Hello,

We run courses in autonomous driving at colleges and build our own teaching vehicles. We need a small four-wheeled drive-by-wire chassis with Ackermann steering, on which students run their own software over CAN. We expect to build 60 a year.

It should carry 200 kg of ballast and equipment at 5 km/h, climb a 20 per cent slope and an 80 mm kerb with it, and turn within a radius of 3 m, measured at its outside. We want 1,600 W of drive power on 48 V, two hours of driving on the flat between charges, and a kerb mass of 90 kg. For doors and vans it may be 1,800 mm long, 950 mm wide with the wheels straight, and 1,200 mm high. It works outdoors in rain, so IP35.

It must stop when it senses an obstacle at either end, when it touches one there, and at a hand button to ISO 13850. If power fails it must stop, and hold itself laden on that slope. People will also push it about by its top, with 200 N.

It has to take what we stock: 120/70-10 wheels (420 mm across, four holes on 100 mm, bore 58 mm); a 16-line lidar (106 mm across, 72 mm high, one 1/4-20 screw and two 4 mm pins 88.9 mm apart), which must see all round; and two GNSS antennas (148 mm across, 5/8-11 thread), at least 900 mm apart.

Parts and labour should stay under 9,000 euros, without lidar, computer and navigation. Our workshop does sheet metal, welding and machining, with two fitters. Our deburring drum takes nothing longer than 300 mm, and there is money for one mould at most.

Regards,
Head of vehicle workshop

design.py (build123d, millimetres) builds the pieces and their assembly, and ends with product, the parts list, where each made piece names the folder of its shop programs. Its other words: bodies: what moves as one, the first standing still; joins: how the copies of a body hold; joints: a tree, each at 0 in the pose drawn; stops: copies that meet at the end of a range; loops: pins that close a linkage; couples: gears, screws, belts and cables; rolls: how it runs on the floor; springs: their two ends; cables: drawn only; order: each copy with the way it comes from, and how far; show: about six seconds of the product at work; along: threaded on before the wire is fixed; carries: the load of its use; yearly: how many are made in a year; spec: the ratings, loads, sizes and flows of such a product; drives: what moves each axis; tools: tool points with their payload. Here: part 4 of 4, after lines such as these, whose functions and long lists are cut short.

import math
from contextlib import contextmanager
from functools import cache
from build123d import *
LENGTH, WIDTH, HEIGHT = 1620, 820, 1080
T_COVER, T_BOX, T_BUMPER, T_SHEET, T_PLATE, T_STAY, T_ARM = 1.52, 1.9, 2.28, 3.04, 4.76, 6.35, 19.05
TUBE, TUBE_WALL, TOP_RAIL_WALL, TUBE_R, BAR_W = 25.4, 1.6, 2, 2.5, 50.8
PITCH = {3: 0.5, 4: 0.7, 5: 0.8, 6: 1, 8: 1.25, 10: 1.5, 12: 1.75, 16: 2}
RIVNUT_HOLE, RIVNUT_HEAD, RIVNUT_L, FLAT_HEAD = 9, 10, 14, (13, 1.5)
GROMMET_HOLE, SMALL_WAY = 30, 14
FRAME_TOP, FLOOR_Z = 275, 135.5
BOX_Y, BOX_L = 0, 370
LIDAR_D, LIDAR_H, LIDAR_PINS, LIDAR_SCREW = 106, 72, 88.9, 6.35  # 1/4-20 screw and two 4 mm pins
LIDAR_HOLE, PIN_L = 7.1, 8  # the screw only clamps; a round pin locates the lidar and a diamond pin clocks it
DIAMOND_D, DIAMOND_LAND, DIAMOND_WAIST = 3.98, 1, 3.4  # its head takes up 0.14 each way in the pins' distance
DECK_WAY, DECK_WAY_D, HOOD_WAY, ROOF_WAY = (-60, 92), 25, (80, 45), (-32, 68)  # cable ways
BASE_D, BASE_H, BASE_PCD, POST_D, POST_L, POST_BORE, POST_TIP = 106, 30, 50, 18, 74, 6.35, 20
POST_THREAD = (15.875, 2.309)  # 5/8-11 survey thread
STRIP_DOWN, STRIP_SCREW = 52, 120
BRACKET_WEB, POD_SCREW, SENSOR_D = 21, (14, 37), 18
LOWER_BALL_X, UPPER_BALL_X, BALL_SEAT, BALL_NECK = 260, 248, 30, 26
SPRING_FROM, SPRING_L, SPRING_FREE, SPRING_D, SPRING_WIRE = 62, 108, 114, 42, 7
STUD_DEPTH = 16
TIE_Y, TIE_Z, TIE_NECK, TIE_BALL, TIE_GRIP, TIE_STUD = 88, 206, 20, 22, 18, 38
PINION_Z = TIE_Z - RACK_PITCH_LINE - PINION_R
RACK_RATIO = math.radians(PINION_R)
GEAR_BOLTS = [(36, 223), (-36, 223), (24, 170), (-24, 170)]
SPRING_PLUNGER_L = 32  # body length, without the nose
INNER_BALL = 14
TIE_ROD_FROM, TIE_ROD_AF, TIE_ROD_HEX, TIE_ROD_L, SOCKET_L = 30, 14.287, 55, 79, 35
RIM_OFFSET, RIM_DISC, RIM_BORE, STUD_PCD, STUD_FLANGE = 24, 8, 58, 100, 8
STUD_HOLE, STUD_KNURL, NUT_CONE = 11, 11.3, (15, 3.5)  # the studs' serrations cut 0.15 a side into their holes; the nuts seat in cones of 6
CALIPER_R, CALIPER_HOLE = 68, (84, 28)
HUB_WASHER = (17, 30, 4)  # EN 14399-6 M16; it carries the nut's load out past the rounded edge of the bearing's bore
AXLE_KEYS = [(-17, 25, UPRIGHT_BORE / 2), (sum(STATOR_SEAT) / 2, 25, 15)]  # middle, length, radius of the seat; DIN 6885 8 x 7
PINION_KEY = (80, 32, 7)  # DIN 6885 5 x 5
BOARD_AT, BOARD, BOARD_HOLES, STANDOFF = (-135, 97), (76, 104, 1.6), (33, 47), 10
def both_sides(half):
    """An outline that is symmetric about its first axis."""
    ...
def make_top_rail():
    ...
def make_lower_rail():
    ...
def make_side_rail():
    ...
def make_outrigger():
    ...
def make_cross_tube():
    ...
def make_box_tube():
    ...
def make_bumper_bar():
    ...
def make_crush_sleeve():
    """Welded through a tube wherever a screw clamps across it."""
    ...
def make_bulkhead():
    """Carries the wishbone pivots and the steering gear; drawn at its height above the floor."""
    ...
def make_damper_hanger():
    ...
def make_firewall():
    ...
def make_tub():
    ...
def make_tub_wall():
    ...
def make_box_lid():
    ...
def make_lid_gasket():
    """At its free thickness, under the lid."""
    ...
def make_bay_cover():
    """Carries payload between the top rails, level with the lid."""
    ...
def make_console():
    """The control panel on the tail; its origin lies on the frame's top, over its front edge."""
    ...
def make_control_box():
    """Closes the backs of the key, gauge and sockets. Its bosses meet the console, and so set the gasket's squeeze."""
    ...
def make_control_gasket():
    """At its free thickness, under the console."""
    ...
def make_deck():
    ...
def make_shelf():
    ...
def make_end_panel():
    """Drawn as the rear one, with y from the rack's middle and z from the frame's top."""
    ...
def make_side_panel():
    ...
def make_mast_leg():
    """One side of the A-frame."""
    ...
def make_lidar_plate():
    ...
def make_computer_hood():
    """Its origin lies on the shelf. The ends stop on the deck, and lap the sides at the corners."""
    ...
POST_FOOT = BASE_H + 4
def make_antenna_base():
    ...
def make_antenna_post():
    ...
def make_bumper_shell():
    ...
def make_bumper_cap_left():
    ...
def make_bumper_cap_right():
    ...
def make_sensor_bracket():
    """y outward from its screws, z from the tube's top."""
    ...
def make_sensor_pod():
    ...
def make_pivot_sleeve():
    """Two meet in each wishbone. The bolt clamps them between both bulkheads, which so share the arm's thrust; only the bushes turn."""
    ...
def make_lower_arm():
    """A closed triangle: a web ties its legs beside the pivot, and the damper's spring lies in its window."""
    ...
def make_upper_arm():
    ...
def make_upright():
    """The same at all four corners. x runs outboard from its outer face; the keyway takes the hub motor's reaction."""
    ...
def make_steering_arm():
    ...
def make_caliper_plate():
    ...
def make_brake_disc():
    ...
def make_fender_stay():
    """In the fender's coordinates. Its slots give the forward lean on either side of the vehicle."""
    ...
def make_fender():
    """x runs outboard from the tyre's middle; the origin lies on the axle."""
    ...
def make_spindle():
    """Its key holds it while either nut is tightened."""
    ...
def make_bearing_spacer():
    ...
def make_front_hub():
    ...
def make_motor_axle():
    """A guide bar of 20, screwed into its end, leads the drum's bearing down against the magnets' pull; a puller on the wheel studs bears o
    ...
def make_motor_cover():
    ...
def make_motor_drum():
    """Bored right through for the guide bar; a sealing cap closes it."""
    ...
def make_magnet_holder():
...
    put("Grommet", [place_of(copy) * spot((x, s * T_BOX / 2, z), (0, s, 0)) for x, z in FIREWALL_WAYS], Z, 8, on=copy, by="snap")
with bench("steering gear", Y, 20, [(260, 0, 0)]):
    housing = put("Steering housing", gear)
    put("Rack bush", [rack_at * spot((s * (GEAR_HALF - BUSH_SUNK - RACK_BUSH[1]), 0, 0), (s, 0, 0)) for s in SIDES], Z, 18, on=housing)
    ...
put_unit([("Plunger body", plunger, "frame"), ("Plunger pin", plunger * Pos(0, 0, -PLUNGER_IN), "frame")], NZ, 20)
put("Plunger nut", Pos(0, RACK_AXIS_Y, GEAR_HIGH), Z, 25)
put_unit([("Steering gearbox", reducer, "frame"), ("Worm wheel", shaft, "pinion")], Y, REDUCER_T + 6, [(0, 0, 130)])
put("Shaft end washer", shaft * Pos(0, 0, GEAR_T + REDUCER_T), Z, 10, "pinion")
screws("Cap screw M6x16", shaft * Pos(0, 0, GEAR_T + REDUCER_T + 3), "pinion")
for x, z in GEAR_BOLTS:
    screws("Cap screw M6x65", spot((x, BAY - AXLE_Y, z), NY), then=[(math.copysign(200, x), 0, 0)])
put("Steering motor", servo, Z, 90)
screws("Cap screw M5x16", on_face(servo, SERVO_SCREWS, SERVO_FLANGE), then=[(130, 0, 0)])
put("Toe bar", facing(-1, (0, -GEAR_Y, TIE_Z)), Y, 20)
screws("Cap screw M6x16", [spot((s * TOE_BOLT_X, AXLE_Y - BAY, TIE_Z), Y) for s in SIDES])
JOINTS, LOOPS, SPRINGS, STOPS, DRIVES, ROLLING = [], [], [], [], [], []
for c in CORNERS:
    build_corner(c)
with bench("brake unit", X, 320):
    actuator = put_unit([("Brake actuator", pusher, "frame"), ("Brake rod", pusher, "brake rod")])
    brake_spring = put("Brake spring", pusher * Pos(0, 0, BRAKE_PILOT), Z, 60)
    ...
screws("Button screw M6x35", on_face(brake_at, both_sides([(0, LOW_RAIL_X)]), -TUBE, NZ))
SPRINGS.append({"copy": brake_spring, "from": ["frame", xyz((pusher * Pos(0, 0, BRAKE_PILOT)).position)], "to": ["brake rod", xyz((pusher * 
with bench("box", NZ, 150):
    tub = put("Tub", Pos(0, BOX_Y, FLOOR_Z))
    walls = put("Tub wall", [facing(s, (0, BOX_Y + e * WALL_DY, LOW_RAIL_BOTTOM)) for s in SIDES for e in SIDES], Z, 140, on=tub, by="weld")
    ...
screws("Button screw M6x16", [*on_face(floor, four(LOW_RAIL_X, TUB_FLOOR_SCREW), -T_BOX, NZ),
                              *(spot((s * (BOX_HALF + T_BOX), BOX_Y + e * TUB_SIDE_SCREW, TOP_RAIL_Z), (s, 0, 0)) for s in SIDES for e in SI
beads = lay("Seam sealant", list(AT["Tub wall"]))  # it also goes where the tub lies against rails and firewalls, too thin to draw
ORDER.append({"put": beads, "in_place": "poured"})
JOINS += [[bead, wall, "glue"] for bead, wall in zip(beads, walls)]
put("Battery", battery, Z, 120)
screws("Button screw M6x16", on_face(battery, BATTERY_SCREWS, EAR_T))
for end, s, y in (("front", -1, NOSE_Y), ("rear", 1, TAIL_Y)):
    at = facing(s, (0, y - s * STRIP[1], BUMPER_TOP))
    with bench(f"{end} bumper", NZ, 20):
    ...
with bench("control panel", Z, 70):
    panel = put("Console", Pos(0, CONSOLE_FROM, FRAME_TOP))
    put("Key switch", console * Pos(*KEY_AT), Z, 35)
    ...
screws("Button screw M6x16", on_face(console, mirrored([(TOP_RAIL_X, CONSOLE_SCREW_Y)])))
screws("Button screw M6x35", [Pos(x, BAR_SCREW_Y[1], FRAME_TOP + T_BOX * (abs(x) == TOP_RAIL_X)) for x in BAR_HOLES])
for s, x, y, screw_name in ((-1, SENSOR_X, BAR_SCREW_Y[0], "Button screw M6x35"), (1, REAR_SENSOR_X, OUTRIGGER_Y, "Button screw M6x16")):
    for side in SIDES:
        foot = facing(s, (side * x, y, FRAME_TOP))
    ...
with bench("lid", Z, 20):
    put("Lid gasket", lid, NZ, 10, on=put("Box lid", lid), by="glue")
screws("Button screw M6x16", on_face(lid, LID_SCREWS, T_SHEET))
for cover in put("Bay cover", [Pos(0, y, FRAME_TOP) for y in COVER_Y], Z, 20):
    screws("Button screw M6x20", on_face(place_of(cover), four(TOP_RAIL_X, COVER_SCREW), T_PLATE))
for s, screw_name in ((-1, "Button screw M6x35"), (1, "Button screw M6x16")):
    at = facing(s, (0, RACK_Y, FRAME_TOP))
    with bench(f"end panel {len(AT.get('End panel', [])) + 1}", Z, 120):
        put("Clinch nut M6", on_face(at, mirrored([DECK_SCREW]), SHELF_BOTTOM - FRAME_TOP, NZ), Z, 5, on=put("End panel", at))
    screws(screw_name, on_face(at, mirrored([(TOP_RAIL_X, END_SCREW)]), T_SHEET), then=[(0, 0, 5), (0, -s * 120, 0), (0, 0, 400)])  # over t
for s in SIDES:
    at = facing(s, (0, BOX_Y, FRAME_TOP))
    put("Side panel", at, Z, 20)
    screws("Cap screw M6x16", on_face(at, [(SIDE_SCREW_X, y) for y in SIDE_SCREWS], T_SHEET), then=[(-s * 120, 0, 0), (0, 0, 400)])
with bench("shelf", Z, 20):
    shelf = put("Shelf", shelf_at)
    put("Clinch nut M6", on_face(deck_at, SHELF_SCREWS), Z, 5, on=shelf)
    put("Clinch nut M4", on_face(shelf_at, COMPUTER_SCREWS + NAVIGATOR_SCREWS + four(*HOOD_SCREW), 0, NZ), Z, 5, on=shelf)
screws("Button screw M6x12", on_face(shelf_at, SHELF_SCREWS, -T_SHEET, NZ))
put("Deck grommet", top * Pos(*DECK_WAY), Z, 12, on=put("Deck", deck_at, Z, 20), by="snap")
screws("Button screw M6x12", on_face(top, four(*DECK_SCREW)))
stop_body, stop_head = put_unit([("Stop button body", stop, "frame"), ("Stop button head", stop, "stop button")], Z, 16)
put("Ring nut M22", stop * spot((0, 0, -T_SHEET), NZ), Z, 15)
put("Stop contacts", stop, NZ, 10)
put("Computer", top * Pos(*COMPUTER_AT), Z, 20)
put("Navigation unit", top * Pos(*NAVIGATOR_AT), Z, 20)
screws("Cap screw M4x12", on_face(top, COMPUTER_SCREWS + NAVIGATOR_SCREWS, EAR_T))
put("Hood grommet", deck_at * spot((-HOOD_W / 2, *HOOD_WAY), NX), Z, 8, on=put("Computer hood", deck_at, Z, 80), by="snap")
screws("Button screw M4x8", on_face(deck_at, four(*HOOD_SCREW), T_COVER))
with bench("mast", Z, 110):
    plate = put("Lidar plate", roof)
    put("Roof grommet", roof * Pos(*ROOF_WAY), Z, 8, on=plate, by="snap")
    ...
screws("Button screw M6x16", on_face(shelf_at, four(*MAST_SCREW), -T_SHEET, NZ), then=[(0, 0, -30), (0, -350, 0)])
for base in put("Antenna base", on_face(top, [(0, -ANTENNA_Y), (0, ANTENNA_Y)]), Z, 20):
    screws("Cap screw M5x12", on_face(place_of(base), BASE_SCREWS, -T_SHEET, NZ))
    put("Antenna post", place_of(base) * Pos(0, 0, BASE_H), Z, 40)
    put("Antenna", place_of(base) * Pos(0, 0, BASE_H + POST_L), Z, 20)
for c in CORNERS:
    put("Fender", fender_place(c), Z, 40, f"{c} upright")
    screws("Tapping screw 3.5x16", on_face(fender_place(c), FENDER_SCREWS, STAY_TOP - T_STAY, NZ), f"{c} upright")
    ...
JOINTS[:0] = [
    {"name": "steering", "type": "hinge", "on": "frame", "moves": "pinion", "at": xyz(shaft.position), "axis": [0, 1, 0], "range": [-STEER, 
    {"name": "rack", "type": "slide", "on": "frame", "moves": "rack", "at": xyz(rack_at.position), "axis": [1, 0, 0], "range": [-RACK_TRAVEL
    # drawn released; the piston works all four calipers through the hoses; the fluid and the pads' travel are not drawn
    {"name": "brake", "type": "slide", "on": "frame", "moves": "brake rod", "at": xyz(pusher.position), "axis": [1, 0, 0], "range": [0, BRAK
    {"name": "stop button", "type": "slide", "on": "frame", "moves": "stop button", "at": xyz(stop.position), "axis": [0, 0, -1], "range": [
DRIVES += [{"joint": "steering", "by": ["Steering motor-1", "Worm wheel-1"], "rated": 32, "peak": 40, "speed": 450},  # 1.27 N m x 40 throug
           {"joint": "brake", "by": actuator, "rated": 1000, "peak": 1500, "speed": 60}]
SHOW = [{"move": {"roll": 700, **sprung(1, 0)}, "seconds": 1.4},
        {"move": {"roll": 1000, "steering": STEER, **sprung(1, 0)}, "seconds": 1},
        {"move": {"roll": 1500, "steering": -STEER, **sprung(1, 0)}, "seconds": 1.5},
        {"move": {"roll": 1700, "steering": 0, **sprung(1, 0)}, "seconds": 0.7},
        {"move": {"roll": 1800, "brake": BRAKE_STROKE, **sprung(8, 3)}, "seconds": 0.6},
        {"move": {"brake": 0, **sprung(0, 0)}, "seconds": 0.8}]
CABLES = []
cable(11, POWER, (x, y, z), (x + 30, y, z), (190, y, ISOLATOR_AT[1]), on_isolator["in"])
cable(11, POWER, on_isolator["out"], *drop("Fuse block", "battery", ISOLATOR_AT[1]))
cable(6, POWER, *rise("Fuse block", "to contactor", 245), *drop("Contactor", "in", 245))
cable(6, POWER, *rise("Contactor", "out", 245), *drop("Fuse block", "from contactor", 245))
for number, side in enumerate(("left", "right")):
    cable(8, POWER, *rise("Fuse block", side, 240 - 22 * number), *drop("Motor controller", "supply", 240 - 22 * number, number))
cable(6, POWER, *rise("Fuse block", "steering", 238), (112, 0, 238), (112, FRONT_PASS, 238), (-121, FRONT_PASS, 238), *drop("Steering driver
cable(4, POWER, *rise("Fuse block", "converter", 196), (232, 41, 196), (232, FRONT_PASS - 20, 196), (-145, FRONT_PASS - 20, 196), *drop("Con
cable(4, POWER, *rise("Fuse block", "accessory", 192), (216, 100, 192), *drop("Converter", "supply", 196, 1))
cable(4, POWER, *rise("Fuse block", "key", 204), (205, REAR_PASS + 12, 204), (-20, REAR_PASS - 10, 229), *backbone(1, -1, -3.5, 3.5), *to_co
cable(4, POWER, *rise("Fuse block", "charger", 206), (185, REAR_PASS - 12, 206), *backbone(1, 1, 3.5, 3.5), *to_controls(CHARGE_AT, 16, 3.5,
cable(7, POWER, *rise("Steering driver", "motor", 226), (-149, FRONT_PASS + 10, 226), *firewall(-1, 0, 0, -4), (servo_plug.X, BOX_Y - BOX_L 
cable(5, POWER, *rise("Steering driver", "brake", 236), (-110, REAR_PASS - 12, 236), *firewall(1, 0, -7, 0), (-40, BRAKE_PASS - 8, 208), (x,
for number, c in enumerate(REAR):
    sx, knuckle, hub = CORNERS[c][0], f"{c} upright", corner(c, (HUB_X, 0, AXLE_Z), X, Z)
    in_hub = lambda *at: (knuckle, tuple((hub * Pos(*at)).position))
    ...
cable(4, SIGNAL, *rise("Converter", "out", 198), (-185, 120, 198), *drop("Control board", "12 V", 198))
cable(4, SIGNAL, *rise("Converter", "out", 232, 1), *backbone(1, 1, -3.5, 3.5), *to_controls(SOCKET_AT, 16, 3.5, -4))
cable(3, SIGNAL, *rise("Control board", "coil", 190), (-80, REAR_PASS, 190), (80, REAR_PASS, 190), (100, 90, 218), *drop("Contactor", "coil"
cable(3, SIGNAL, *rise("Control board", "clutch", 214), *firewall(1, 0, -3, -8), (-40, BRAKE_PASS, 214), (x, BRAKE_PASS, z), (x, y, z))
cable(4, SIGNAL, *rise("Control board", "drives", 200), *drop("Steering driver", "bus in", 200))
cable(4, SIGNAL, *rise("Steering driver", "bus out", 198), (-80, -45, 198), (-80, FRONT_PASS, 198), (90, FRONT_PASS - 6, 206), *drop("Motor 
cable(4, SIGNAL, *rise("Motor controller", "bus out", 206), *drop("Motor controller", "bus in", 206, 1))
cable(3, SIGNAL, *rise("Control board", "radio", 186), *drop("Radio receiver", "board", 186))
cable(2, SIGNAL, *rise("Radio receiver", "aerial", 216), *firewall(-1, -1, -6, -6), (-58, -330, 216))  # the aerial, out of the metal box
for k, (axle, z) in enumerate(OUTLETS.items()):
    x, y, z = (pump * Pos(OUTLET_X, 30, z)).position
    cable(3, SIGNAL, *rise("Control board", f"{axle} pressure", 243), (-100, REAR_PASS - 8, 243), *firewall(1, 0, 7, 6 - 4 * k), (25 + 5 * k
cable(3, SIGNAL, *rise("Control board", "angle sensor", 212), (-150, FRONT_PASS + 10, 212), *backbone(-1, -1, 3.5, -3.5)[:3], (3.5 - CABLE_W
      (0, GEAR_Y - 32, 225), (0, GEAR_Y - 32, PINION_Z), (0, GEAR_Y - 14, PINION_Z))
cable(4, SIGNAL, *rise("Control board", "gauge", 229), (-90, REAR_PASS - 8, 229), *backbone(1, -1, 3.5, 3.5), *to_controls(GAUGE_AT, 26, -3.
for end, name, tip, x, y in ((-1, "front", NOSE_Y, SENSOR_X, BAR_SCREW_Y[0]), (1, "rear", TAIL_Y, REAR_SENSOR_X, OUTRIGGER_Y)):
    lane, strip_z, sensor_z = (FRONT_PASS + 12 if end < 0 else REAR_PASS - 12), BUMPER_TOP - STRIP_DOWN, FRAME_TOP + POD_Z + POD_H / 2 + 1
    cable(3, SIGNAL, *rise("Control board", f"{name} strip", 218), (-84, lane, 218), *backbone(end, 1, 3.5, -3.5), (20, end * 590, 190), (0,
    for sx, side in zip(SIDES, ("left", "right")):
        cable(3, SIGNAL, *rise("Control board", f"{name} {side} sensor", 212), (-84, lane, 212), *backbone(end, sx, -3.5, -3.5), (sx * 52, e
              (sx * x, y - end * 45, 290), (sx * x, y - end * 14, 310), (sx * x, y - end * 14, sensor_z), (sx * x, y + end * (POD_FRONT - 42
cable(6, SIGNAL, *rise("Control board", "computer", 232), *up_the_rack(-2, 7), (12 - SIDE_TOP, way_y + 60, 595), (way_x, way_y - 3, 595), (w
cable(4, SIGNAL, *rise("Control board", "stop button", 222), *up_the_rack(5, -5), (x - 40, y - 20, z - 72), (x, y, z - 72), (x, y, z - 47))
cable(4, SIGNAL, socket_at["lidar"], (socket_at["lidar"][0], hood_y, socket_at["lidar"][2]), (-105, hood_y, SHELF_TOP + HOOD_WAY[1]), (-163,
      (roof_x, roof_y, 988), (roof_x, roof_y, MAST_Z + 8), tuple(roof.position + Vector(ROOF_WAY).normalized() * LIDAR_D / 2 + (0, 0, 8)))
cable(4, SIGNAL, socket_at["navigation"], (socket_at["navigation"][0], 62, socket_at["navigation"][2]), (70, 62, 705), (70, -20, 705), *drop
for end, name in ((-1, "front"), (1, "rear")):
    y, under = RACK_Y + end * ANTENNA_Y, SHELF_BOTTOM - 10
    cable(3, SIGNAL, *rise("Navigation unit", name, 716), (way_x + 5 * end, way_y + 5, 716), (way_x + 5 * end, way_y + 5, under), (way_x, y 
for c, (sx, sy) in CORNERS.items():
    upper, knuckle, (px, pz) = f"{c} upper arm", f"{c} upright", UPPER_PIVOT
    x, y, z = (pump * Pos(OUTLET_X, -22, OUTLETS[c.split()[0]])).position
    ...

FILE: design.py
# ================================================================ the pieces
S235, S355, C45, CRMO = "mild steel S235", "structural steel S355", "steel C45", "alloy steel 42CrMo4"
AL_SHEET, AL_BAR = "aluminium 5052-H32", "aluminium 6061-T6"
BLUE, BLACK, CHARCOAL, GREY, SILVER = "#24407e paint", "#18181a paint", "#303032 paint", "#a9abaf paint", "#b9babc paint"
GREY_PLASTIC, ANODISED = "#939496 plastic", "black anodised aluminium"
WHEEL = "tubeless wheel 120/70-10, four holes on 100, bore 58"
HUB_MOTOR = "frameless outer-rotor torque motor 198 x 40 on an aluminium spider, 48 V 800 W at 117 rpm, 65 N m, 125 N m peak, Hall sensors"
BALL_JOINT, TIE_END, INNER_JOINT = "booted press-in ball joint 30 mm, M12 stud", "booted tie rod end, ball 22, M12 stud, M10 socket", "booted axial ball joint 16, M10"
DAMPER = f"coil-over damper with rubber buffers, {DAMPER_L - DAMPER_OUT:.0f} between eyes, stroke {DAMPER_IN - DAMPER_OUT:.0f}; dual-rate spring {SPRING_FREE} long when free, 65 N/mm for 8 mm and then 177 N/mm"
GEAR_MOTOR = "brushless servo motor 60 x 115, 48 V 400 W, 1.27 N m at 3000 rpm, flanged to a worm gearbox 40:1 with a hollow shaft 14, IP65"
BRAKE_ACTUATOR = "electric cylinder 48 V, 1 kN, stroke 18, IP66: self-locking gear, electromagnetic clutch 12 V 4 W that opens without current, free-running ball screw, release screw"
MASTER_CYLINDER = "tandem master cylinder 15.9 mm with reservoir and two sealed pressure sensors"
PLUNGER = "spring plunger M16 x 32, pin, socket, steel, 45 to 98 N"
LIDAR, RANGE_SENSOR = "16-line lidar 12 V 8 W, IP67", "infrared range sensor M18, 12 V, IP67"
STOP_BUTTON = "emergency stop button 22 mm, 40 mm head, twist release, 2 NC, IP67 with potted contacts and lead"
PIECES = {}


def thread(d, start, end, male=False, pitch=None):
    return {"male": male, "d": d, "pitch": pitch or PITCH[d], "from": xyz(start), "to": xyz(end)}


def tapped(d, places, z, depth):
    return [thread(d, (*p, z), (*p, z + depth)) for p in places]


def made(name, material, finish, **more):
    PIECES[name] = {"folder": name.lower().replace(" ", "_"), "material": material, "finish": finish, **more}


def bought(name, sold_as, material=None, finish=None, grams=None, threads=None, **more):
    known = {"material": material, "finish": finish, "grams": grams, "threads": threads}
    PIECES[name] = {"bought": sold_as, **{word: value for word, value in known.items() if value}, **more}


made("Top rail", S355, BLUE)
made("Lower rail", S355, BLUE)
made("Side rail", S355, BLUE)
made("Cross tube", S355, BLUE)
made("Box tube", S355, BLUE)
made("Outrigger", S355, BLUE)
made("Bumper bar", S355, BLUE)
made("Damper hanger", S355, BLUE)
made("Crush sleeve", S235, BLUE)
made("Bulkhead", S235, BLUE)
made("Firewall", S235, BLUE)
made("Tub", AL_SHEET, BLACK)
made("Tub wall", AL_SHEET, BLACK)
made("Box lid", AL_SHEET, BLACK)
made("Lid gasket", "foam", "black rubber")
made("Bay cover", AL_SHEET, "#40382e paint")
made("Console", AL_SHEET, GREY)
made("Control box", "PA12", GREY_PLASTIC)
made("Control gasket", "foam", "black rubber")
made("Deck", AL_SHEET, GREY)
made("Shelf", AL_SHEET, GREY)
made("End panel", AL_SHEET, GREY)
made("Side panel", AL_SHEET, GREY)
made("Mast leg", AL_SHEET, GREY)
made("Lidar plate", AL_SHEET, GREY)
made("Computer hood", AL_SHEET, CHARCOAL)
made("Antenna base", AL_BAR, CHARCOAL, threads=[thread(12, (0, 0, BASE_H), (0, 0, 0))])
made("Antenna post", AL_BAR, CHARCOAL, threads=[thread(12, (0, 0, -4), (0, 0, -POST_FOOT), True), thread(POST_THREAD[0], (0, 0, POST_L + 4), (0, 0, POST_L + POST_TIP), True, POST_THREAD[1])])
made("Bumper shell", AL_SHEET, SILVER)
made("Bumper cap left", "PA12", GREY_PLASTIC)
made("Bumper cap right", "PA12", GREY_PLASTIC)
made("Sensor bracket", AL_SHEET, SILVER)
made("Sensor pod", "PA12", GREY_PLASTIC)
made("Lower arm", AL_BAR, ANODISED)
made("Upper arm", AL_BAR, ANODISED)
made("Pivot sleeve", C45, "nickel")
made("Upright", AL_BAR, ANODISED)
made("Steering arm", AL_BAR, ANODISED)
made("Caliper plate", S355, "zinc steel")
made("Brake disc", "stainless steel 420", "stainless steel")
made("Fender stay", AL_SHEET, BLACK)
made("Fender", "PP", GREY_PLASTIC)
made("Spindle", CRMO, "blackened steel")
made("Bearing spacer", C45, "steel")
made("Front hub", AL_BAR, "aluminium")
made("Motor axle", CRMO, "blackened steel")
made("Motor cover", AL_BAR, "aluminium")
made("Motor drum", AL_BAR, "aluminium")
made("Pinion", C45, "steel")
made("Rack", C45, "steel")
made("Steering housing", AL_BAR, ANODISED)
made("Rack yoke", "PA12", "black plastic")
made("Toe bar", AL_BAR, ANODISED)
made("Tie rod", C45, "zinc steel")
made("Magnet holder", AL_BAR, "aluminium")
made("Brake block", AL_BAR, "aluminium")
made("Brake spring", "spring steel", "zinc steel")
made("Spring seat", AL_BAR, "aluminium")
made("Control board", "FR4", "green plastic")
bought("Tyre", WHEEL, "rubber", "#141414 rubber", 3300)
bought("Rim", WHEEL, "aluminium A356", "#77787a paint", 1900)
bought("Hub cap", "snap-in hub cap 47 mm", "PP", "#77787a plastic", 5)
bought("End cap", "rubber-cased sealing cap 37 x 7, type EC", "rubber NBR", "#77787a rubber", 11)
bought("Wheel stud", f"wheel stud M10 x 26, serrated {STUD_KNURL} for a hole of {STUD_HOLE}", "bolt steel 23MnB4", "zinc steel", 21, [thread(10, (0, 0, STUD_FLANGE), (0, 0, 26), True)])
bought("Wheel nut", "closed wheel nut M10, 60 degree cone seat, 17 across flats", "cold-heading steel C10C", "chrome", 21, [thread(10, (0, 0, -NUT_CONE[1]), (0, 0, 12))])
bought("Caliper", "hydraulic brake caliper, 25 mm piston, with pads", "aluminium A356", BLACK, 310, tapped(8, both_sides([CALIPER_HOLE]), T_PLATE, 13))
bought("Stator", HUB_MOTOR, "electrical steel M270-35A", "steel", 2500)
bought("Windings", HUB_MOTOR, "copper", "copper", 1200)
bought("Magnet ring", HUB_MOTOR, "mild steel S235", "nickel", 1180)
bought("Shaft seal", "rotary shaft seal 30 x 47 x 7, type A, nbr", "rubber NBR", "black rubber", 15.8)
bought("Circlip", "shaft circlip DIN 471 30 x 1.5, groove 28.6 x 1.6", "spring steel", "blackened steel", 3.2, flexible=True)
bought("Axle key", "parallel key DIN6885 A 8 x 7 x 25, steel C45", C45, "steel", 10.2)
bought("Stator key", "parallel key DIN6885 A 8 x 7 x 25, steel C45", C45, "steel", 10.2)
bought("Pinion key", "parallel key DIN6885 A 5 x 5 x 32, steel C45", C45, "steel", 6.1)
bought("Bearing 6204 inner ring", "ball bearing 6204-2RS C3, 20 x 47 x 14", "bearing steel 100Cr6", "steel", 36)
bought("Bearing 6204 outer ring", "ball bearing 6204-2RS C3, 20 x 47 x 14", "bearing steel 100Cr6", "steel", 70)
bought("Bearing 6004 inner ring", "ball bearing 6004-2RS C3, 20 x 42 x 12", "bearing steel 100Cr6", "steel", 24)
bought("Bearing 6004 outer ring", "ball bearing 6004-2RS C3, 20 x 42 x 12", "bearing steel 100Cr6", "steel", 45)
bought("Bearing 6901 inner ring", "BEARING 6901")
bought("Bearing 6901 outer ring", "BEARING 6901")
bought("Bearing 6006 inner ring", "ball bearing 6006-2RS C3, 30 x 55 x 13", "bearing steel 100Cr6", "steel", 42)
bought("Bearing 6006 outer ring", "ball bearing 6006-2RS C3, 30 x 55 x 13", "bearing steel 100Cr6", "steel", 74)
bought("Pivot bush", "flanged composite bush 12 x 14 x 12, flange 20", S235, "steel", 5)
bought("Pivot bolt", "ISO4762 M8x130")
bought("Rack bush", "wrapped composite bush 20 x 23 x 15", S235, "steel", 11.4)
bought("Plunger body", PLUNGER, "mild steel", "blackened steel", 31.31, [thread(16, (0, 0, -SPRING_PLUNGER_L), (0, 0, 0), True)])
bought("Plunger pin", PLUNGER, "hardened steel", "hardened steel", 4.502)
bought("Ball joint housing", BALL_JOINT, C45, "blackened steel", 85)
bought("Ball joint stud", BALL_JOINT, CRMO, "zinc steel", 62, [thread(12, (0, 0, BALL_NECK), (0, 0, BALL_NECK + STUD_DEPTH), True)])
bought("Tie end socket", TIE_END, C45, "zinc steel", 105, [thread(10, (SOCKET_L, 0, 0), (SOCKET_L - 18, 0, 0))])
bought("Tie end stud", TIE_END, CRMO, "zinc steel", 92, [thread(12, (0, 0, TIE_NECK + 14), (0, 0, TIE_NECK + TIE_STUD), True)])
bought("Inner joint housing", INNER_JOINT, C45, "blackened steel", 62, [thread(10, (0, 0, -INNER_BALL), (0, 0, -INNER_BALL - 13), True)])
bought("Inner joint stud", INNER_JOINT, CRMO, "zinc steel", 36, [thread(10, (0, 0, TIE_NECK), (0, 0, TIE_NECK + 24), True)])
bought("Damper body", DAMPER, "aluminium 6061-T6", ANODISED, 190)
bought("Damper rod", DAMPER, C45, "chrome", 120)
bought("Damper spring", DAMPER, "spring steel", BLACK, 330)
bought("Steering motor", GEAR_MOTOR, "aluminium A380", BLACK, 1300)
bought("Steering gearbox", GEAR_MOTOR, "aluminium A380", BLACK, 1150, [*(thread(6, (x, 0, z - PINION_Z), (x, 14, z - PINION_Z)) for x, z in GEAR_BOLTS),
                                                                      *(thread(5, *(SERVO_FACE.from_local_coords((*p, z)) for z in (0, -11))) for p in SERVO_SCREWS)])
bought("Worm wheel", GEAR_MOTOR, "phosphor bronze", "bronze", 430)
bought("Angle sensor", "magnetic absolute angle sensor, 5 V, 12 bit", "PBT-GF30", "black plastic", 18)
bought("Sensor magnet", "diametrically magnetised disc magnet 6 x 3, NdFeB, nickel plated", "sintered steel", "nickel", 0.6)
bought("Brake actuator", BRAKE_ACTUATOR, "aluminium 6063-T6", "aluminium", 900)
bought("Brake rod", BRAKE_ACTUATOR, C45, "chrome", 110, [thread(8, (0, 0, ROD_THREAD[0]), (0, 0, ROD_THREAD[1]), True)])
bought("Master cylinder", MASTER_CYLINDER, "aluminium A356", "aluminium", 380)
bought("Master piston", MASTER_CYLINDER, C45, "steel", 55, [thread(8, (0, 0, PISTON_TIP - 18), (0, 0, PISTON_TIP), True)])
bought("Battery", "lithium battery pack 48 V 10 Ah, 60 A peak, with protection board and thermistor", "ABS V0", "#1d3f8a plastic", 3600)
bought("Isolator", "battery isolator 58 V 100 A, 22 mm neck with a sealing washer, IP67", "PA6-GF30", "red plastic", 120, [thread(22, (0, 0, -T_BOX), (0, 0, 10), True, 1.5)])
bought("Motor controller", "brushless motor controller 48 V, 25 A, 50 A peak, CAN", "aluminium 6063-T6", "aluminium", 420)
bought("Converter", "DC-DC converter 48 V to 12 V, 10 A, short-circuit proof", "aluminium A380", "aluminium", 260)
bought("Contactor", "DC contactor 100 A, 12 V coil, with a precharge circuit that is off while the coil is", "PA6-GF30", "black plastic", 190)
bought("Fuse block", "fuse block 58 V with minus bar and three plus bars; fuses of 50, 10 and 5 A, of 5 and 5 A, and of 30, 30 and 20 A", "PA6-GF30", "black plastic", 150)
bought("Steering driver", "two-axis brushless servo driver 48 V, 15 A, CAN", "aluminium 6063-T6", "aluminium", 170)
bought("Radio receiver", "radio receiver 2.4 GHz with a wire aerial, serial output, 5 V", "ABS", "black plastic", 18)
bought("Computer", "fanless embedded computer 12 V 30 W in a finned case, CAN and Ethernet, IP67 with sealed plugs", "aluminium 6063-T6", ANODISED, 1100)
bought("Navigation unit", "dual-antenna RTK GNSS receiver with IMU, 12 V 3 W, IP67 with sealed plugs", "aluminium 6063-T6", ANODISED, 160)
bought("Lidar", LIDAR, "aluminium A380", "#8b8d90 paint", 760, [thread(LIDAR_SCREW, (0, 0, 0), (0, 0, 8), pitch=1.27)])
bought("Lidar window", LIDAR, "PC", "#1f4047 plastic", 70)
bought("Lidar screw", "button head screw 1/4-20 x 3/8", "stainless steel 304", "stainless steel", 3.8, [thread(LIDAR_SCREW, (0, 0, 0), (0, 0, -9.5), True, 1.27)])
bought("Lidar pin", "ISO2338 4x8")
bought("Diamond pin", f"diamond locating pin, press-in shank 4 m6 x 3, head {DIAMOND_D} x 5 with lands of {DIAMOND_LAND}", "stainless steel 420", "stainless steel", 0.6)
bought("Antenna", "GNSS survey antenna 148 mm, 5/8-11, lead through its thread with an MMCX plug", "ASA", "#68696b plastic", 340, [thread(POST_THREAD[0], (0, 0, 0), (0, 0, POST_TIP + 3), pitch=POST_THREAD[1])])
bought("Range sensor", RANGE_SENSOR, "PBT-GF30", "black plastic", 32, [thread(SENSOR_D, (0, 0, 0), (0, 0, -42), True, 1)])
bought("Ring nut M18", "ring nut M18 x 1", "PA6", "black plastic", 1.2, [thread(SENSOR_D, (0, 0, 0), (0, 0, 5), pitch=1)])
bought("Contact strip", "safety contact strip 316 x 54, normally closed, two M4 studs", "PVC", "#b4b5b7 plastic", 95, [thread(4, (x, 0, 0), (x, -10, 0), True) for x in (STRIP_SCREW, -STRIP_SCREW)])
bought("Stop button body", STOP_BUTTON, "PA6", "yellow plastic", 14, [thread(22, (0, 0, -13), (0, 0, -0.5), True, 1.5)])
bought("Stop button head", STOP_BUTTON, "PA6", "red plastic", 14)
bought("Stop contacts", STOP_BUTTON, "PA6", "grey plastic", 28)
bought("Key switch", "key switch 22 mm, off and on, 60 V DC 10 A, IP65", "zinc", "chrome", 48, [thread(22, (0, 0, 0), (0, 0, -32), True, 1.5)])
bought("Battery gauge", "round bar-graph gauge 22 mm, 12 V, PWM input, IP65", "PC", "black plastic", 16, [thread(22, (0, 0, 0), (0, 0, -26), True, 1.5)])
bought("Charging socket", "sealed panel socket 16 mm, 3 shrouded contacts, 7 A", "zinc", "nickel", 12, [thread(16, (0, 0, 0), (0, 0, -16), True, 1)])
bought("Accessory socket", "sealed panel socket 16 mm, 2 shrouded contacts, 10 A", "zinc", "nickel", 12, [thread(16, (0, 0, 0), (0, 0, -16), True, 1)])
bought("Socket cap", "tethered sealing cap for a 16 mm panel socket", "rubber EPDM", "black rubber", 2.5)
bought("Ring nut M22", "ring nut M22 x 1.5", "PA6", "grey plastic", 1.5, [thread(22, (0, 0, 0), (0, 0, 5), pitch=1.5)])
bought("Ring nut M16", "ring nut M16 x 1", "brass C360", "nickel", 6, [thread(16, (0, 0, 0), (0, 0, 5), pitch=1)])
bought("Grommet", "slit multi-cable membrane grommet for a 30 mm hole, 2 mm panel", "rubber EPDM", "black rubber", 6, flexible=True)
bought("Bulkhead bushing", "open snap bushing 18 x 15 for a 4.8 mm panel", "PA6", "black plastic", 0.9, flexible=True)
bought("Hanger bushing", "open snap bushing 18 x 15 for a 3 mm panel", "PA6", "black plastic", 0.7, flexible=True)
bought("Axle seal", "cable sealing plug 13 x 8", "rubber EPDM", "black rubber", 1.5)
bought("Rack gaiter", "rack gaiter 36 x 26, 22 to 100 long, with a steel-backed press-in cuff and a clip", "rubber CR", "black rubber", 17)
bought("Seam sealant", "neutral-cure silicone sealant", "silicone", "black rubber", 1.2)
bought("Lid nut", "closed-end flat-head rivet nut M6", "cold-heading steel C10C", "zinc steel", 7, [thread(6, (0, 0, -5), (0, 0, -16))])
bought("Axle nut", "self-locking slotted nut GUK 20 x 1.5 with nylon insert", C45, "zinc steel", 28, [thread(20, (0, 0, 0), (0, 0, 10), pitch=1.5)])
bought("Deck grommet", "cable grommet 25 x 19 for a 3 mm panel", "rubber", "black rubber", 4, flexible=True)
bought("Hood grommet", "cable grommet 14 x 10 for a 1.5 mm panel", "rubber", "black rubber", 0.8, flexible=True)
bought("Roof grommet", "cable grommet 14 x 8 for a 3 mm panel", "rubber", "black rubber", 1, flexible=True)
bought("Tube plug", "ribbed tube plug 25.4 x 25.4", "LDPE", "black plastic", 3)
bought("Bar plug", "ribbed tube plug 50.8 x 25.4", "LDPE", "black plastic", 5)
bought("Rivet nut", "countersunk rivet nut M6", "cold-heading steel C10C", "zinc steel", 3.4, [thread(6, (0, 0, -7.5), (0, 0, -RIVNUT_L))])
bought("Standoff", "hexagon standoff M3 x 10, tapped through", "brass C360", "brass", 1.6, [thread(3, (0, 0, 0.4), (0, 0, STANDOFF - 0.4))])
bought("Clinch nut M4", "CLINCH M4")
bought("Clinch nut M6", "CLINCH M6")
bought("Clinch stud M3", "STUD M3x6")
bought("Clinch stud M4", "STUD M4x12")
bought("Lock nut M4", "ISO10511 M4")
bought("Lock nut M8", "ISO7040 M8")
bought("Lock nut M12", "ISO7040 M12")
bought("Washer M12", "ISO7089 M12")
bought("Hub washer", "hardened washer EN 14399-6 M16, 17 x 30 x 4", C45, "zinc steel", 15)
bought("Hub nut", "ISO10511 M16x1.5")
bought("Jam nut", "ISO4035 M10")
bought("Plunger nut", "ISO4035 M16")
bought("Shaft end washer", "heavy washer DIN 7349 M6, 6.4 x 17 x 3", S235, "zinc steel", 4.6)
bought("Tapping screw 3.5x13", "TAPPING 3.5x13")
bought("Tapping screw 3.5x16", "TAPPING 3.5x16")
for name in AT:
    if name.startswith(("Cap screw", "Button screw")):
        bought(name, name.replace("Cap screw", "ISO4762").replace("Button screw", "ISO7380"))

if __name__ == "__main__":
    assembly = Compound(children=[
        *[p * make_top_rail() for p in AT["Top rail"]],  # Top rail
        *[p * make_lower_rail() for p in AT["Lower rail"]],  # Lower rail
        *[p * make_side_rail() for p in AT["Side rail"]],  # Side rail
        *[p * make_cross_tube() for p in AT["Cross tube"]],  # Cross tube
        *[p * make_box_tube() for p in AT["Box tube"]],  # Box tube
        *[p * make_outrigger() for p in AT["Outrigger"]],  # Outrigger
        *[p * make_bumper_bar() for p in AT["Bumper bar"]],  # Bumper bar
        *[p * make_damper_hanger() for p in AT["Damper hanger"]],  # Damper hanger
        *[p * make_crush_sleeve() for p in AT["Crush sleeve"]],  # Crush sleeve
        *[p * make_bulkhead() for p in AT["Bulkhead"]],  # Bulkhead
        *[p * make_firewall() for p in AT["Firewall"]],  # Firewall
        *[p * make_tub() for p in AT["Tub"]],  # Tub
        *[p * make_tub_wall() for p in AT["Tub wall"]],  # Tub wall
        *[p * make_box_lid() for p in AT["Box lid"]],  # Box lid
        *[p * make_lid_gasket() for p in AT["Lid gasket"]],  # Lid gasket
        *[p * make_bay_cover() for p in AT["Bay cover"]],  # Bay cover
        *[p * make_console() for p in AT["Console"]],  # Console
        *[p * make_control_box() for p in AT["Control box"]],  # Control box
        *[p * make_control_gasket() for p in AT["Control gasket"]],  # Control gasket
        *[p * make_deck() for p in AT["Deck"]],  # Deck
        *[p * make_shelf() for p in AT["Shelf"]],  # Shelf
        *[p * make_end_panel() for p in AT["End panel"]],  # End panel
        *[p * make_side_panel() for p in AT["Side panel"]],  # Side panel
        *[p * make_mast_leg() for p in AT["Mast leg"]],  # Mast leg
        *[p * make_lidar_plate() for p in AT["Lidar plate"]],  # Lidar plate
        *[p * make_computer_hood() for p in AT["Computer hood"]],  # Computer hood
        *[p * make_antenna_base() for p in AT["Antenna base"]],  # Antenna base
        *[p * make_antenna_post() for p in AT["Antenna post"]],  # Antenna post
        *[p * make_bumper_shell() for p in AT["Bumper shell"]],  # Bumper shell
        *[p * make_bumper_cap_left() for p in AT["Bumper cap left"]],  # Bumper cap left
        *[p * make_bumper_cap_right() for p in AT["Bumper cap right"]],  # Bumper cap right
        *[p * make_sensor_bracket() for p in AT["Sensor bracket"]],  # Sensor bracket
        *[p * make_sensor_pod() for p in AT["Sensor pod"]],  # Sensor pod
        *[p * make_lower_arm() for p in AT["Lower arm"]],  # Lower arm
        *[p * make_upper_arm() for p in AT["Upper arm"]],  # Upper arm
        *[p * make_pivot_sleeve() for p in AT["Pivot sleeve"]],  # Pivot sleeve
        *[p * make_upright() for p in AT["Upright"]],  # Upright
        *[p * make_steering_arm() for p in AT["Steering arm"]],  # Steering arm
        *[p * make_caliper_plate() for p in AT["Caliper plate"]],  # Caliper plate
        *[p * make_brake_disc() for p in AT["Brake disc"]],  # Brake disc
        *[p * make_fender_stay() for p in AT["Fender stay"]],  # Fender stay
        *[p * make_fender() for p in AT["Fender"]],  # Fender
        *[p * make_spindle() for p in AT["Spindle"]],  # Spindle
        *[p * make_bearing_spacer() for p in AT["Bearing spacer"]],  # Bearing spacer
        *[p * make_front_hub() for p in AT["Front hub"]],  # Front hub
        *[p * make_motor_axle() for p in AT["Motor axle"]],  # Motor axle
        *[p * make_motor_cover() for p in AT["Motor cover"]],  # Motor cover
        *[p * make_motor_drum() for p in AT["Motor drum"]],  # Motor drum
        *[p * make_pinion() for p in AT["Pinion"]],  # Pinion
        *[p * make_rack() for p in AT["Rack"]],  # Rack
        *[p * make_steering_housing() for p in AT["Steering housing"]],  # Steering housing
        *[p * make_rack_yoke() for p in AT["Rack yoke"]],  # Rack yoke
        *[p * make_toe_bar() for p in AT["Toe bar"]],  # Toe bar
        *[p * make_tie_rod() for p in AT["Tie rod"]],  # Tie rod
        *[p * make_magnet_holder() for p in AT["Magnet holder"]],  # Magnet holder
        *[p * make_brake_block() for p in AT["Brake block"]],  # Brake block
        *[p * make_brake_spring() for p in AT["Brake spring"]],  # Brake spring
        *[p * make_spring_seat() for p in AT["Spring seat"]],  # Spring seat
        *[p * make_control_board() for p in AT["Control board"]],  # Control board
        *[p * make_tyre() for p in AT["Tyre"]],  # Tyre
        *[p * make_rim() for p in AT["Rim"]],  # Rim
        *[p * make_hub_cap() for p in AT["Hub cap"]],  # Hub cap
        *[p * make_end_cap() for p in AT["End cap"]],  # End cap
        *[p * make_wheel_stud() for p in AT["Wheel stud"]],  # Wheel stud
        *[p * make_wheel_nut() for p in AT["Wheel nut"]],  # Wheel nut
        *[p * make_caliper() for p in AT["Caliper"]],  # Caliper
        *[p * make_stator() for p in AT["Stator"]],  # Stator
        *[p * make_windings() for p in AT["Windings"]],  # Windings
        *[p * make_magnet_ring() for p in AT["Magnet ring"]],  # Magnet ring
        *[p * make_shaft_seal() for p in AT["Shaft seal"]],  # Shaft seal
        *[p * make_circlip() for p in AT["Circlip"]],  # Circlip

        *[p * key(AXLE_KEYS[0][1], 8, 7) for p in AT["Axle key"]],  # Axle key
        *[p * key(AXLE_KEYS[1][1], 8, 7) for p in AT["Stator key"]],  # Stator key
        *[p * key(PINION_KEY[1], 5, 5) for p in AT["Pinion key"]],  # Pinion key
        *[p * inner_ring("6204") for p in AT["Bearing 6204 inner ring"]],  # Bearing 6204 inner ring
        *[p * outer_ring("6204") for p in AT["Bearing 6204 outer ring"]],  # Bearing 6204 outer ring
        *[p * inner_ring("6004") for p in AT["Bearing 6004 inner ring"]],  # Bearing 6004 inner ring
        *[p * outer_ring("6004") for p in AT["Bearing 6004 outer ring"]],  # Bearing 6004 outer ring
        *[p * inner_ring("6901") for p in AT["Bearing 6901 inner ring"]],  # Bearing 6901 inner ring
        *[p * outer_ring("6901") for p in AT["Bearing 6901 outer ring"]],  # Bearing 6901 outer ring
        *[p * inner_ring("6006") for p in AT["Bearing 6006 inner ring"]],  # Bearing 6006 inner ring
        *[p * outer_ring("6006") for p in AT["Bearing 6006 outer ring"]],  # Bearing 6006 outer ring
        *[p * make_pivot_bush() for p in AT["Pivot bush"]],  # Pivot bush
        *[p * screw("ISO4762 M8x130") for p in AT["Pivot bolt"]],  # Pivot bolt
        *[p * make_rack_bush() for p in AT["Rack bush"]],  # Rack bush
        *[p * make_spring_plunger_body() for p in AT["Plunger body"]],  # Plunger body
        *[p * make_spring_plunger_pin() for p in AT["Plunger pin"]],  # Plunger pin
        *[p * make_ball_joint_housing() for p in AT["Ball joint housing"]],  # Ball joint housing
        *[p * ball_stud(20, 11, BALL_NECK, 17, 12, STUD_DEPTH) for p in AT["Ball joint stud"]],  # Ball joint stud
        *[p * make_tie_end_socket() for p in AT["Tie end socket"]],  # Tie end socket
        *[p * ball_stud(TIE_BALL, 12, TIE_NECK, 19, 12, TIE_STUD) for p in AT["Tie end stud"]],  # Tie end stud
        *[p * make_inner_joint_housing() for p in AT["Inner joint housing"]],  # Inner joint housing
        *[p * ball_stud(16, 8, TIE_NECK, 0, 10, 24) for p in AT["Inner joint stud"]],  # Inner joint stud
        *[p * make_damper_body() for p in AT["Damper body"]],  # Damper body
        *[p * make_damper_rod() for p in AT["Damper rod"]],  # Damper rod
        *[p * make_damper_spring() for p in AT["Damper spring"]],  # Damper spring
        *[p * make_steering_motor() for p in AT["Steering motor"]],  # Steering motor
        *[p * make_steering_gearbox() for p in AT["Steering gearbox"]],  # Steering gearbox
        *[p * make_worm_wheel() for p in AT["Worm wheel"]],  # Worm wheel
        *[p * make_angle_sensor() for p in AT["Angle sensor"]],  # Angle sensor
        *[p * slug(6, 3, 0.2) for p in AT["Sensor magnet"]],  # Sensor magnet
        *[p * make_brake_actuator() for p in AT["Brake actuator"]],  # Brake actuator
        *[p * make_brake_rod() for p in AT["Brake rod"]],  # Brake rod
        *[p * make_master_cylinder() for p in AT["Master cylinder"]],  # Master cylinder
        *[p * make_master_piston() for p in AT["Master piston"]],  # Master piston
        *[p * make_battery() for p in AT["Battery"]],  # Battery
        *[p * make_isolator() for p in AT["Isolator"]],  # Isolator
        *[p * unit("Motor controller", 7) for p in AT["Motor controller"]],  # Motor controller
        *[p * unit("Converter", 5) for p in AT["Converter"]],  # Converter
        *[p * unit("Contactor") for p in AT["Contactor"]],  # Contactor
        *[p * unit("Fuse block") for p in AT["Fuse block"]],  # Fuse block
        *[p * unit("Steering driver", 6) for p in AT["Steering driver"]],  # Steering driver
        *[p * unit("Radio receiver") for p in AT["Radio receiver"]],  # Radio receiver
        *[p * make_computer() for p in AT["Computer"]],  # Computer
        *[p * unit("Navigation unit") for p in AT["Navigation unit"]],  # Navigation unit
        *[p * make_lidar() for p in AT["Lidar"]],  # Lidar
        *[p * make_lidar_window() for p in AT["Lidar window"]],  # Lidar window
        *[p * make_lidar_screw() for p in AT["Lidar screw"]],  # Lidar screw
        *[p * slug(4, PIN_L, 0.4) for p in AT["Lidar pin"]],  # Lidar pin
        *[p * make_diamond_pin() for p in AT["Diamond pin"]],  # Diamond pin
        *[p * make_antenna() for p in AT["Antenna"]],  # Antenna
        *[p * make_range_sensor() for p in AT["Range sensor"]],  # Range sensor
        *[p * ring_nut(SENSOR_D) for p in AT["Ring nut M18"]],  # Ring nut M18
        *[p * make_contact_strip() for p in AT["Contact strip"]],  # Contact strip
        *[p * make_stop_body() for p in AT["Stop button body"]],  # Stop button body
        *[p * make_stop_head() for p in AT["Stop button head"]],  # Stop button head
        *[p * make_stop_contacts() for p in AT["Stop contacts"]],  # Stop contacts
        *[p * make_key_switch() for p in AT["Key switch"]],  # Key switch
        *[p * panel_part(22, 29, 8, 26) for p in AT["Battery gauge"]],  # Battery gauge
        *[p * panel_part(16, 20, 8, 16, 13) for p in AT["Charging socket"]],  # Charging socket
        *[p * panel_part(16, 20, 8, 16, 13) for p in AT["Accessory socket"]],  # Accessory socket
        *[p * make_socket_cap() for p in AT["Socket cap"]],  # Socket cap
        *[p * ring_nut(22) for p in AT["Ring nut M22"]],  # Ring nut M22
        *[p * ring_nut(16) for p in AT["Ring nut M16"]],  # Ring nut M16
        *[p * grommet(GROMMET_HOLE, 0.8, T_BOX) for p in AT["Grommet"]],  # Grommet
        *[p * snap_bushing(T_PLATE) for p in AT["Bulkhead bushing"]],  # Bulkhead bushing
        *[p * snap_bushing(T_SHEET) for p in AT["Hanger bushing"]],  # Hanger bushing
        *[p * make_axle_seal() for p in AT["Axle seal"]],  # Axle seal
        *[p * make_rack_gaiter() for p in AT["Rack gaiter"]],  # Rack gaiter
        *[p * make_seam_sealant() for p in AT["Seam sealant"]],  # Seam sealant
        *[p * make_lid_nut() for p in AT["Lid nut"]],  # Lid nut
        *[p * make_axle_nut() for p in AT["Axle nut"]],  # Axle nut
        *[p * grommet(DECK_WAY_D, 19, T_SHEET, 2, 1.5) for p in AT["Deck grommet"]],  # Deck grommet
        *[p * grommet(SMALL_WAY, 10, T_COVER, 1.5, 2) for p in AT["Hood grommet"]],  # Hood grommet
        *[p * grommet(SMALL_WAY, 8, T_SHEET, 2, 1) for p in AT["Roof grommet"]],  # Roof grommet
        *[p * tube_plug(TUBE) for p in AT["Tube plug"]],  # Tube plug
        *[p * tube_plug(BAR_W) for p in AT["Bar plug"]],  # Bar plug
        *[p * make_rivet_nut() for p in AT["Rivet nut"]],  # Rivet nut
        *[p * make_standoff() for p in AT["Standoff"]],  # Standoff
        *[p * clinch_nut(4) for p in AT["Clinch nut M4"]],  # Clinch nut M4
        *[p * clinch_nut(6) for p in AT["Clinch nut M6"]],  # Clinch nut M6
        *[p * clinch_stud(3, 6) for p in AT["Clinch stud M3"]],  # Clinch stud M3
        *[p * clinch_stud(4, 12) for p in AT["Clinch stud M4"]],  # Clinch stud M4
        *[p * nut("ISO10511 M4") for p in AT["Lock nut M4"]],  # Lock nut M4
        *[p * nut("ISO7040 M8") for p in AT["Lock nut M8"]],  # Lock nut M8
        *[p * nut("ISO7040 M12") for p in AT["Lock nut M12"]],  # Lock nut M12
        *[p * sleeve(13, 24, 0, 2.5) for p in AT["Washer M12"]],  # Washer M12
        *[p * sleeve(*HUB_WASHER[:2], 0, HUB_WASHER[2]) for p in AT["Hub washer"]],  # Hub washer
        *[p * nut("ISO10511 M16x1.5") for p in AT["Hub nut"]],  # Hub nut
        *[p * nut("ISO4035 M10") for p in AT["Jam nut"]],  # Jam nut
        *[p * nut("ISO4035 M16") for p in AT["Plunger nut"]],  # Plunger nut
        *[p * sleeve(6.4, 17, 0, 3) for p in AT["Shaft end washer"]],  # Shaft end washer
        *[p * tapping_screw(13) for p in AT["Tapping screw 3.5x13"]],  # Tapping screw 3.5x13
        *[p * tapping_screw(16) for p in AT["Tapping screw 3.5x16"]],  # Tapping screw 3.5x16
        *[p * screw("ISO7380 M3x6") for p in AT["Button screw M3x6"]],  # Button screw M3x6
        *[p * screw("ISO7380 M4x8") for p in AT["Button screw M4x8"]],  # Button screw M4x8
        *[p * screw("ISO7380 M4x10") for p in AT["Button screw M4x10"]],  # Button screw M4x10
        *[p * screw("ISO7380 M4x12") for p in AT["Button screw M4x12"]],  # Button screw M4x12
        *[p * screw("ISO7380 M6x12") for p in AT["Button screw M6x12"]],  # Button screw M6x12
        *[p * screw("ISO7380 M6x16") for p in AT["Button screw M6x16"]],  # Button screw M6x16
        *[p * screw("ISO7380 M6x20") for p in AT["Button screw M6x20"]],  # Button screw M6x20
        *[p * screw("ISO7380 M6x35") for p in AT["Button screw M6x35"]],  # Button screw M6x35
        *[p * screw("ISO7380 M8x20") for p in AT["Button screw M8x20"]],  # Button screw M8x20
        *[p * screw("ISO4762 M3x10") for p in AT["Cap screw M3x10"]],  # Cap screw M3x10
        *[p * screw("ISO4762 M4x12") for p in AT["Cap screw M4x12"]],  # Cap screw M4x12
        *[p * screw("ISO4762 M5x12") for p in AT["Cap screw M5x12"]],  # Cap screw M5x12
        *[p * screw("ISO4762 M5x16") for p in AT["Cap screw M5x16"]],  # Cap screw M5x16
        *[p * screw("ISO4762 M6x16") for p in AT["Cap screw M6x16"]],  # Cap screw M6x16
        *[p * screw("ISO4762 M6x25") for p in AT["Cap screw M6x25"]],  # Cap screw M6x25
        *[p * screw("ISO4762 M6x65") for p in AT["Cap screw M6x65"]],  # Cap screw M6x65
        *[p * screw("ISO4762 M8x16") for p in AT["Cap screw M8x16"]],  # Cap screw M8x16
        *[p * screw("ISO4762 M8x35") for p in AT["Cap screw M8x35"]],  # Cap screw M8x35
        *[p * screw("ISO4762 M8x80") for p in AT["Cap screw M8x80"]],  # Cap screw M8x80
    ])

product = {
    "name": "Ackermann drive-by-wire chassis with sensor rack",
    "yearly": 60,
    "pieces": PIECES,
    "bodies": {name: copies if name != "frame" else [] for name, copies in BODIES.items()},
    "joins": JOINS,  # screws and studs in tapped holes also get medium thread-locker, and the wheel bearings' outer rings retaining compound, for which there is no join
    "joints": JOINTS,
    "loops": LOOPS,
    "stops": STOPS,
    "springs": SPRINGS,
    "couples": [{"follows": "rack", "drive": "steering", "ratio": RACK_RATIO, "between": [rack, pinion]}],
    "drives": DRIVES,
    "tools": [{"on": "Box lid-1", "at": [0, BOX_Y, FRAME_TOP + FLAT_HEAD[1] + T_SHEET], "payload_kg": 200}],
    "rolls": {"along": [0, -1, 0], "wheels": ROLLING},

    # Rails, each lead with its return in the same sheath:
    # - 48 V: battery (10 Ah, 60 A peak) > isolator > 50 A fuse > the fuse block's first bar, which has no load while the key is off.
    # - 48 V, drives: first bar > contactor > a 30 A fuse for each motor controller (24 A in, 50 A peak in a phase) and a 20 A fuse for the steering driver (steering 11 A, brake 3 A).
    # - 48 V, keyed: first bar > 10 A fuse > key switch > a 5 A fuse for each converter.
    # - 48 V, charging: capped socket on the control panel > 5 A fuse > first bar.
    # - 12 V, 10 A: first converter > control board, with a 1.5 A fuse for the contactor's coil (0.25 A), the brake's clutch (0.33 A) and the sensors, and a 5 A fuse for the computer (30 W) > lidar (8 W) and navigation unit (3 W) > antennas.
    # - 12 V, 10 A: second converter, which limits its own current > accessory socket, and nothing else.
    # - 5 V, 0.5 A: made on the control board, for itself, the radio, the angle sensor and the two pressure sensors.
    # Each hub motor has one cable from its controller, through its hollow axle, with three phases and three Hall sensors. The steering motor and the brake actuator, each with
    # its encoder's leads, hang on the two axes of the steering driver. CAN runs computer > board > steering driver > left controller > right controller, with 120 ohms at both ends.
    # The board has a TVS array at each of its two CAN plugs. Its leads for 5 V, 12 V, CAN, the coils, the strips and the stop button each have a plug that fits no other kind's socket.
    # The stop button and both contact strips lie in series with the contactor's coil and with the brake's clutch. So a stop, the key, a blown fuse in their supply, a tripped battery or the board's
    # watchdog each cuts the drives and lets the spring apply all four brakes, with no program involved. The four range sensors are inputs of the board.
    "cables": CABLES,  # the harness is tied to rails, arms and panels with cable ties, which are not drawn
    "order": ORDER,
    "carries": [{"on": ["Box lid-1", "Bay cover-1", "Bay cover-2"], "newtons": 2000}],
    "spec": {"size": [LENGTH, WIDTH, HEIGHT], "grams": 90000, "volts": 48, "watts": 1600, "ip": 35},
    "show": SHOW,
}
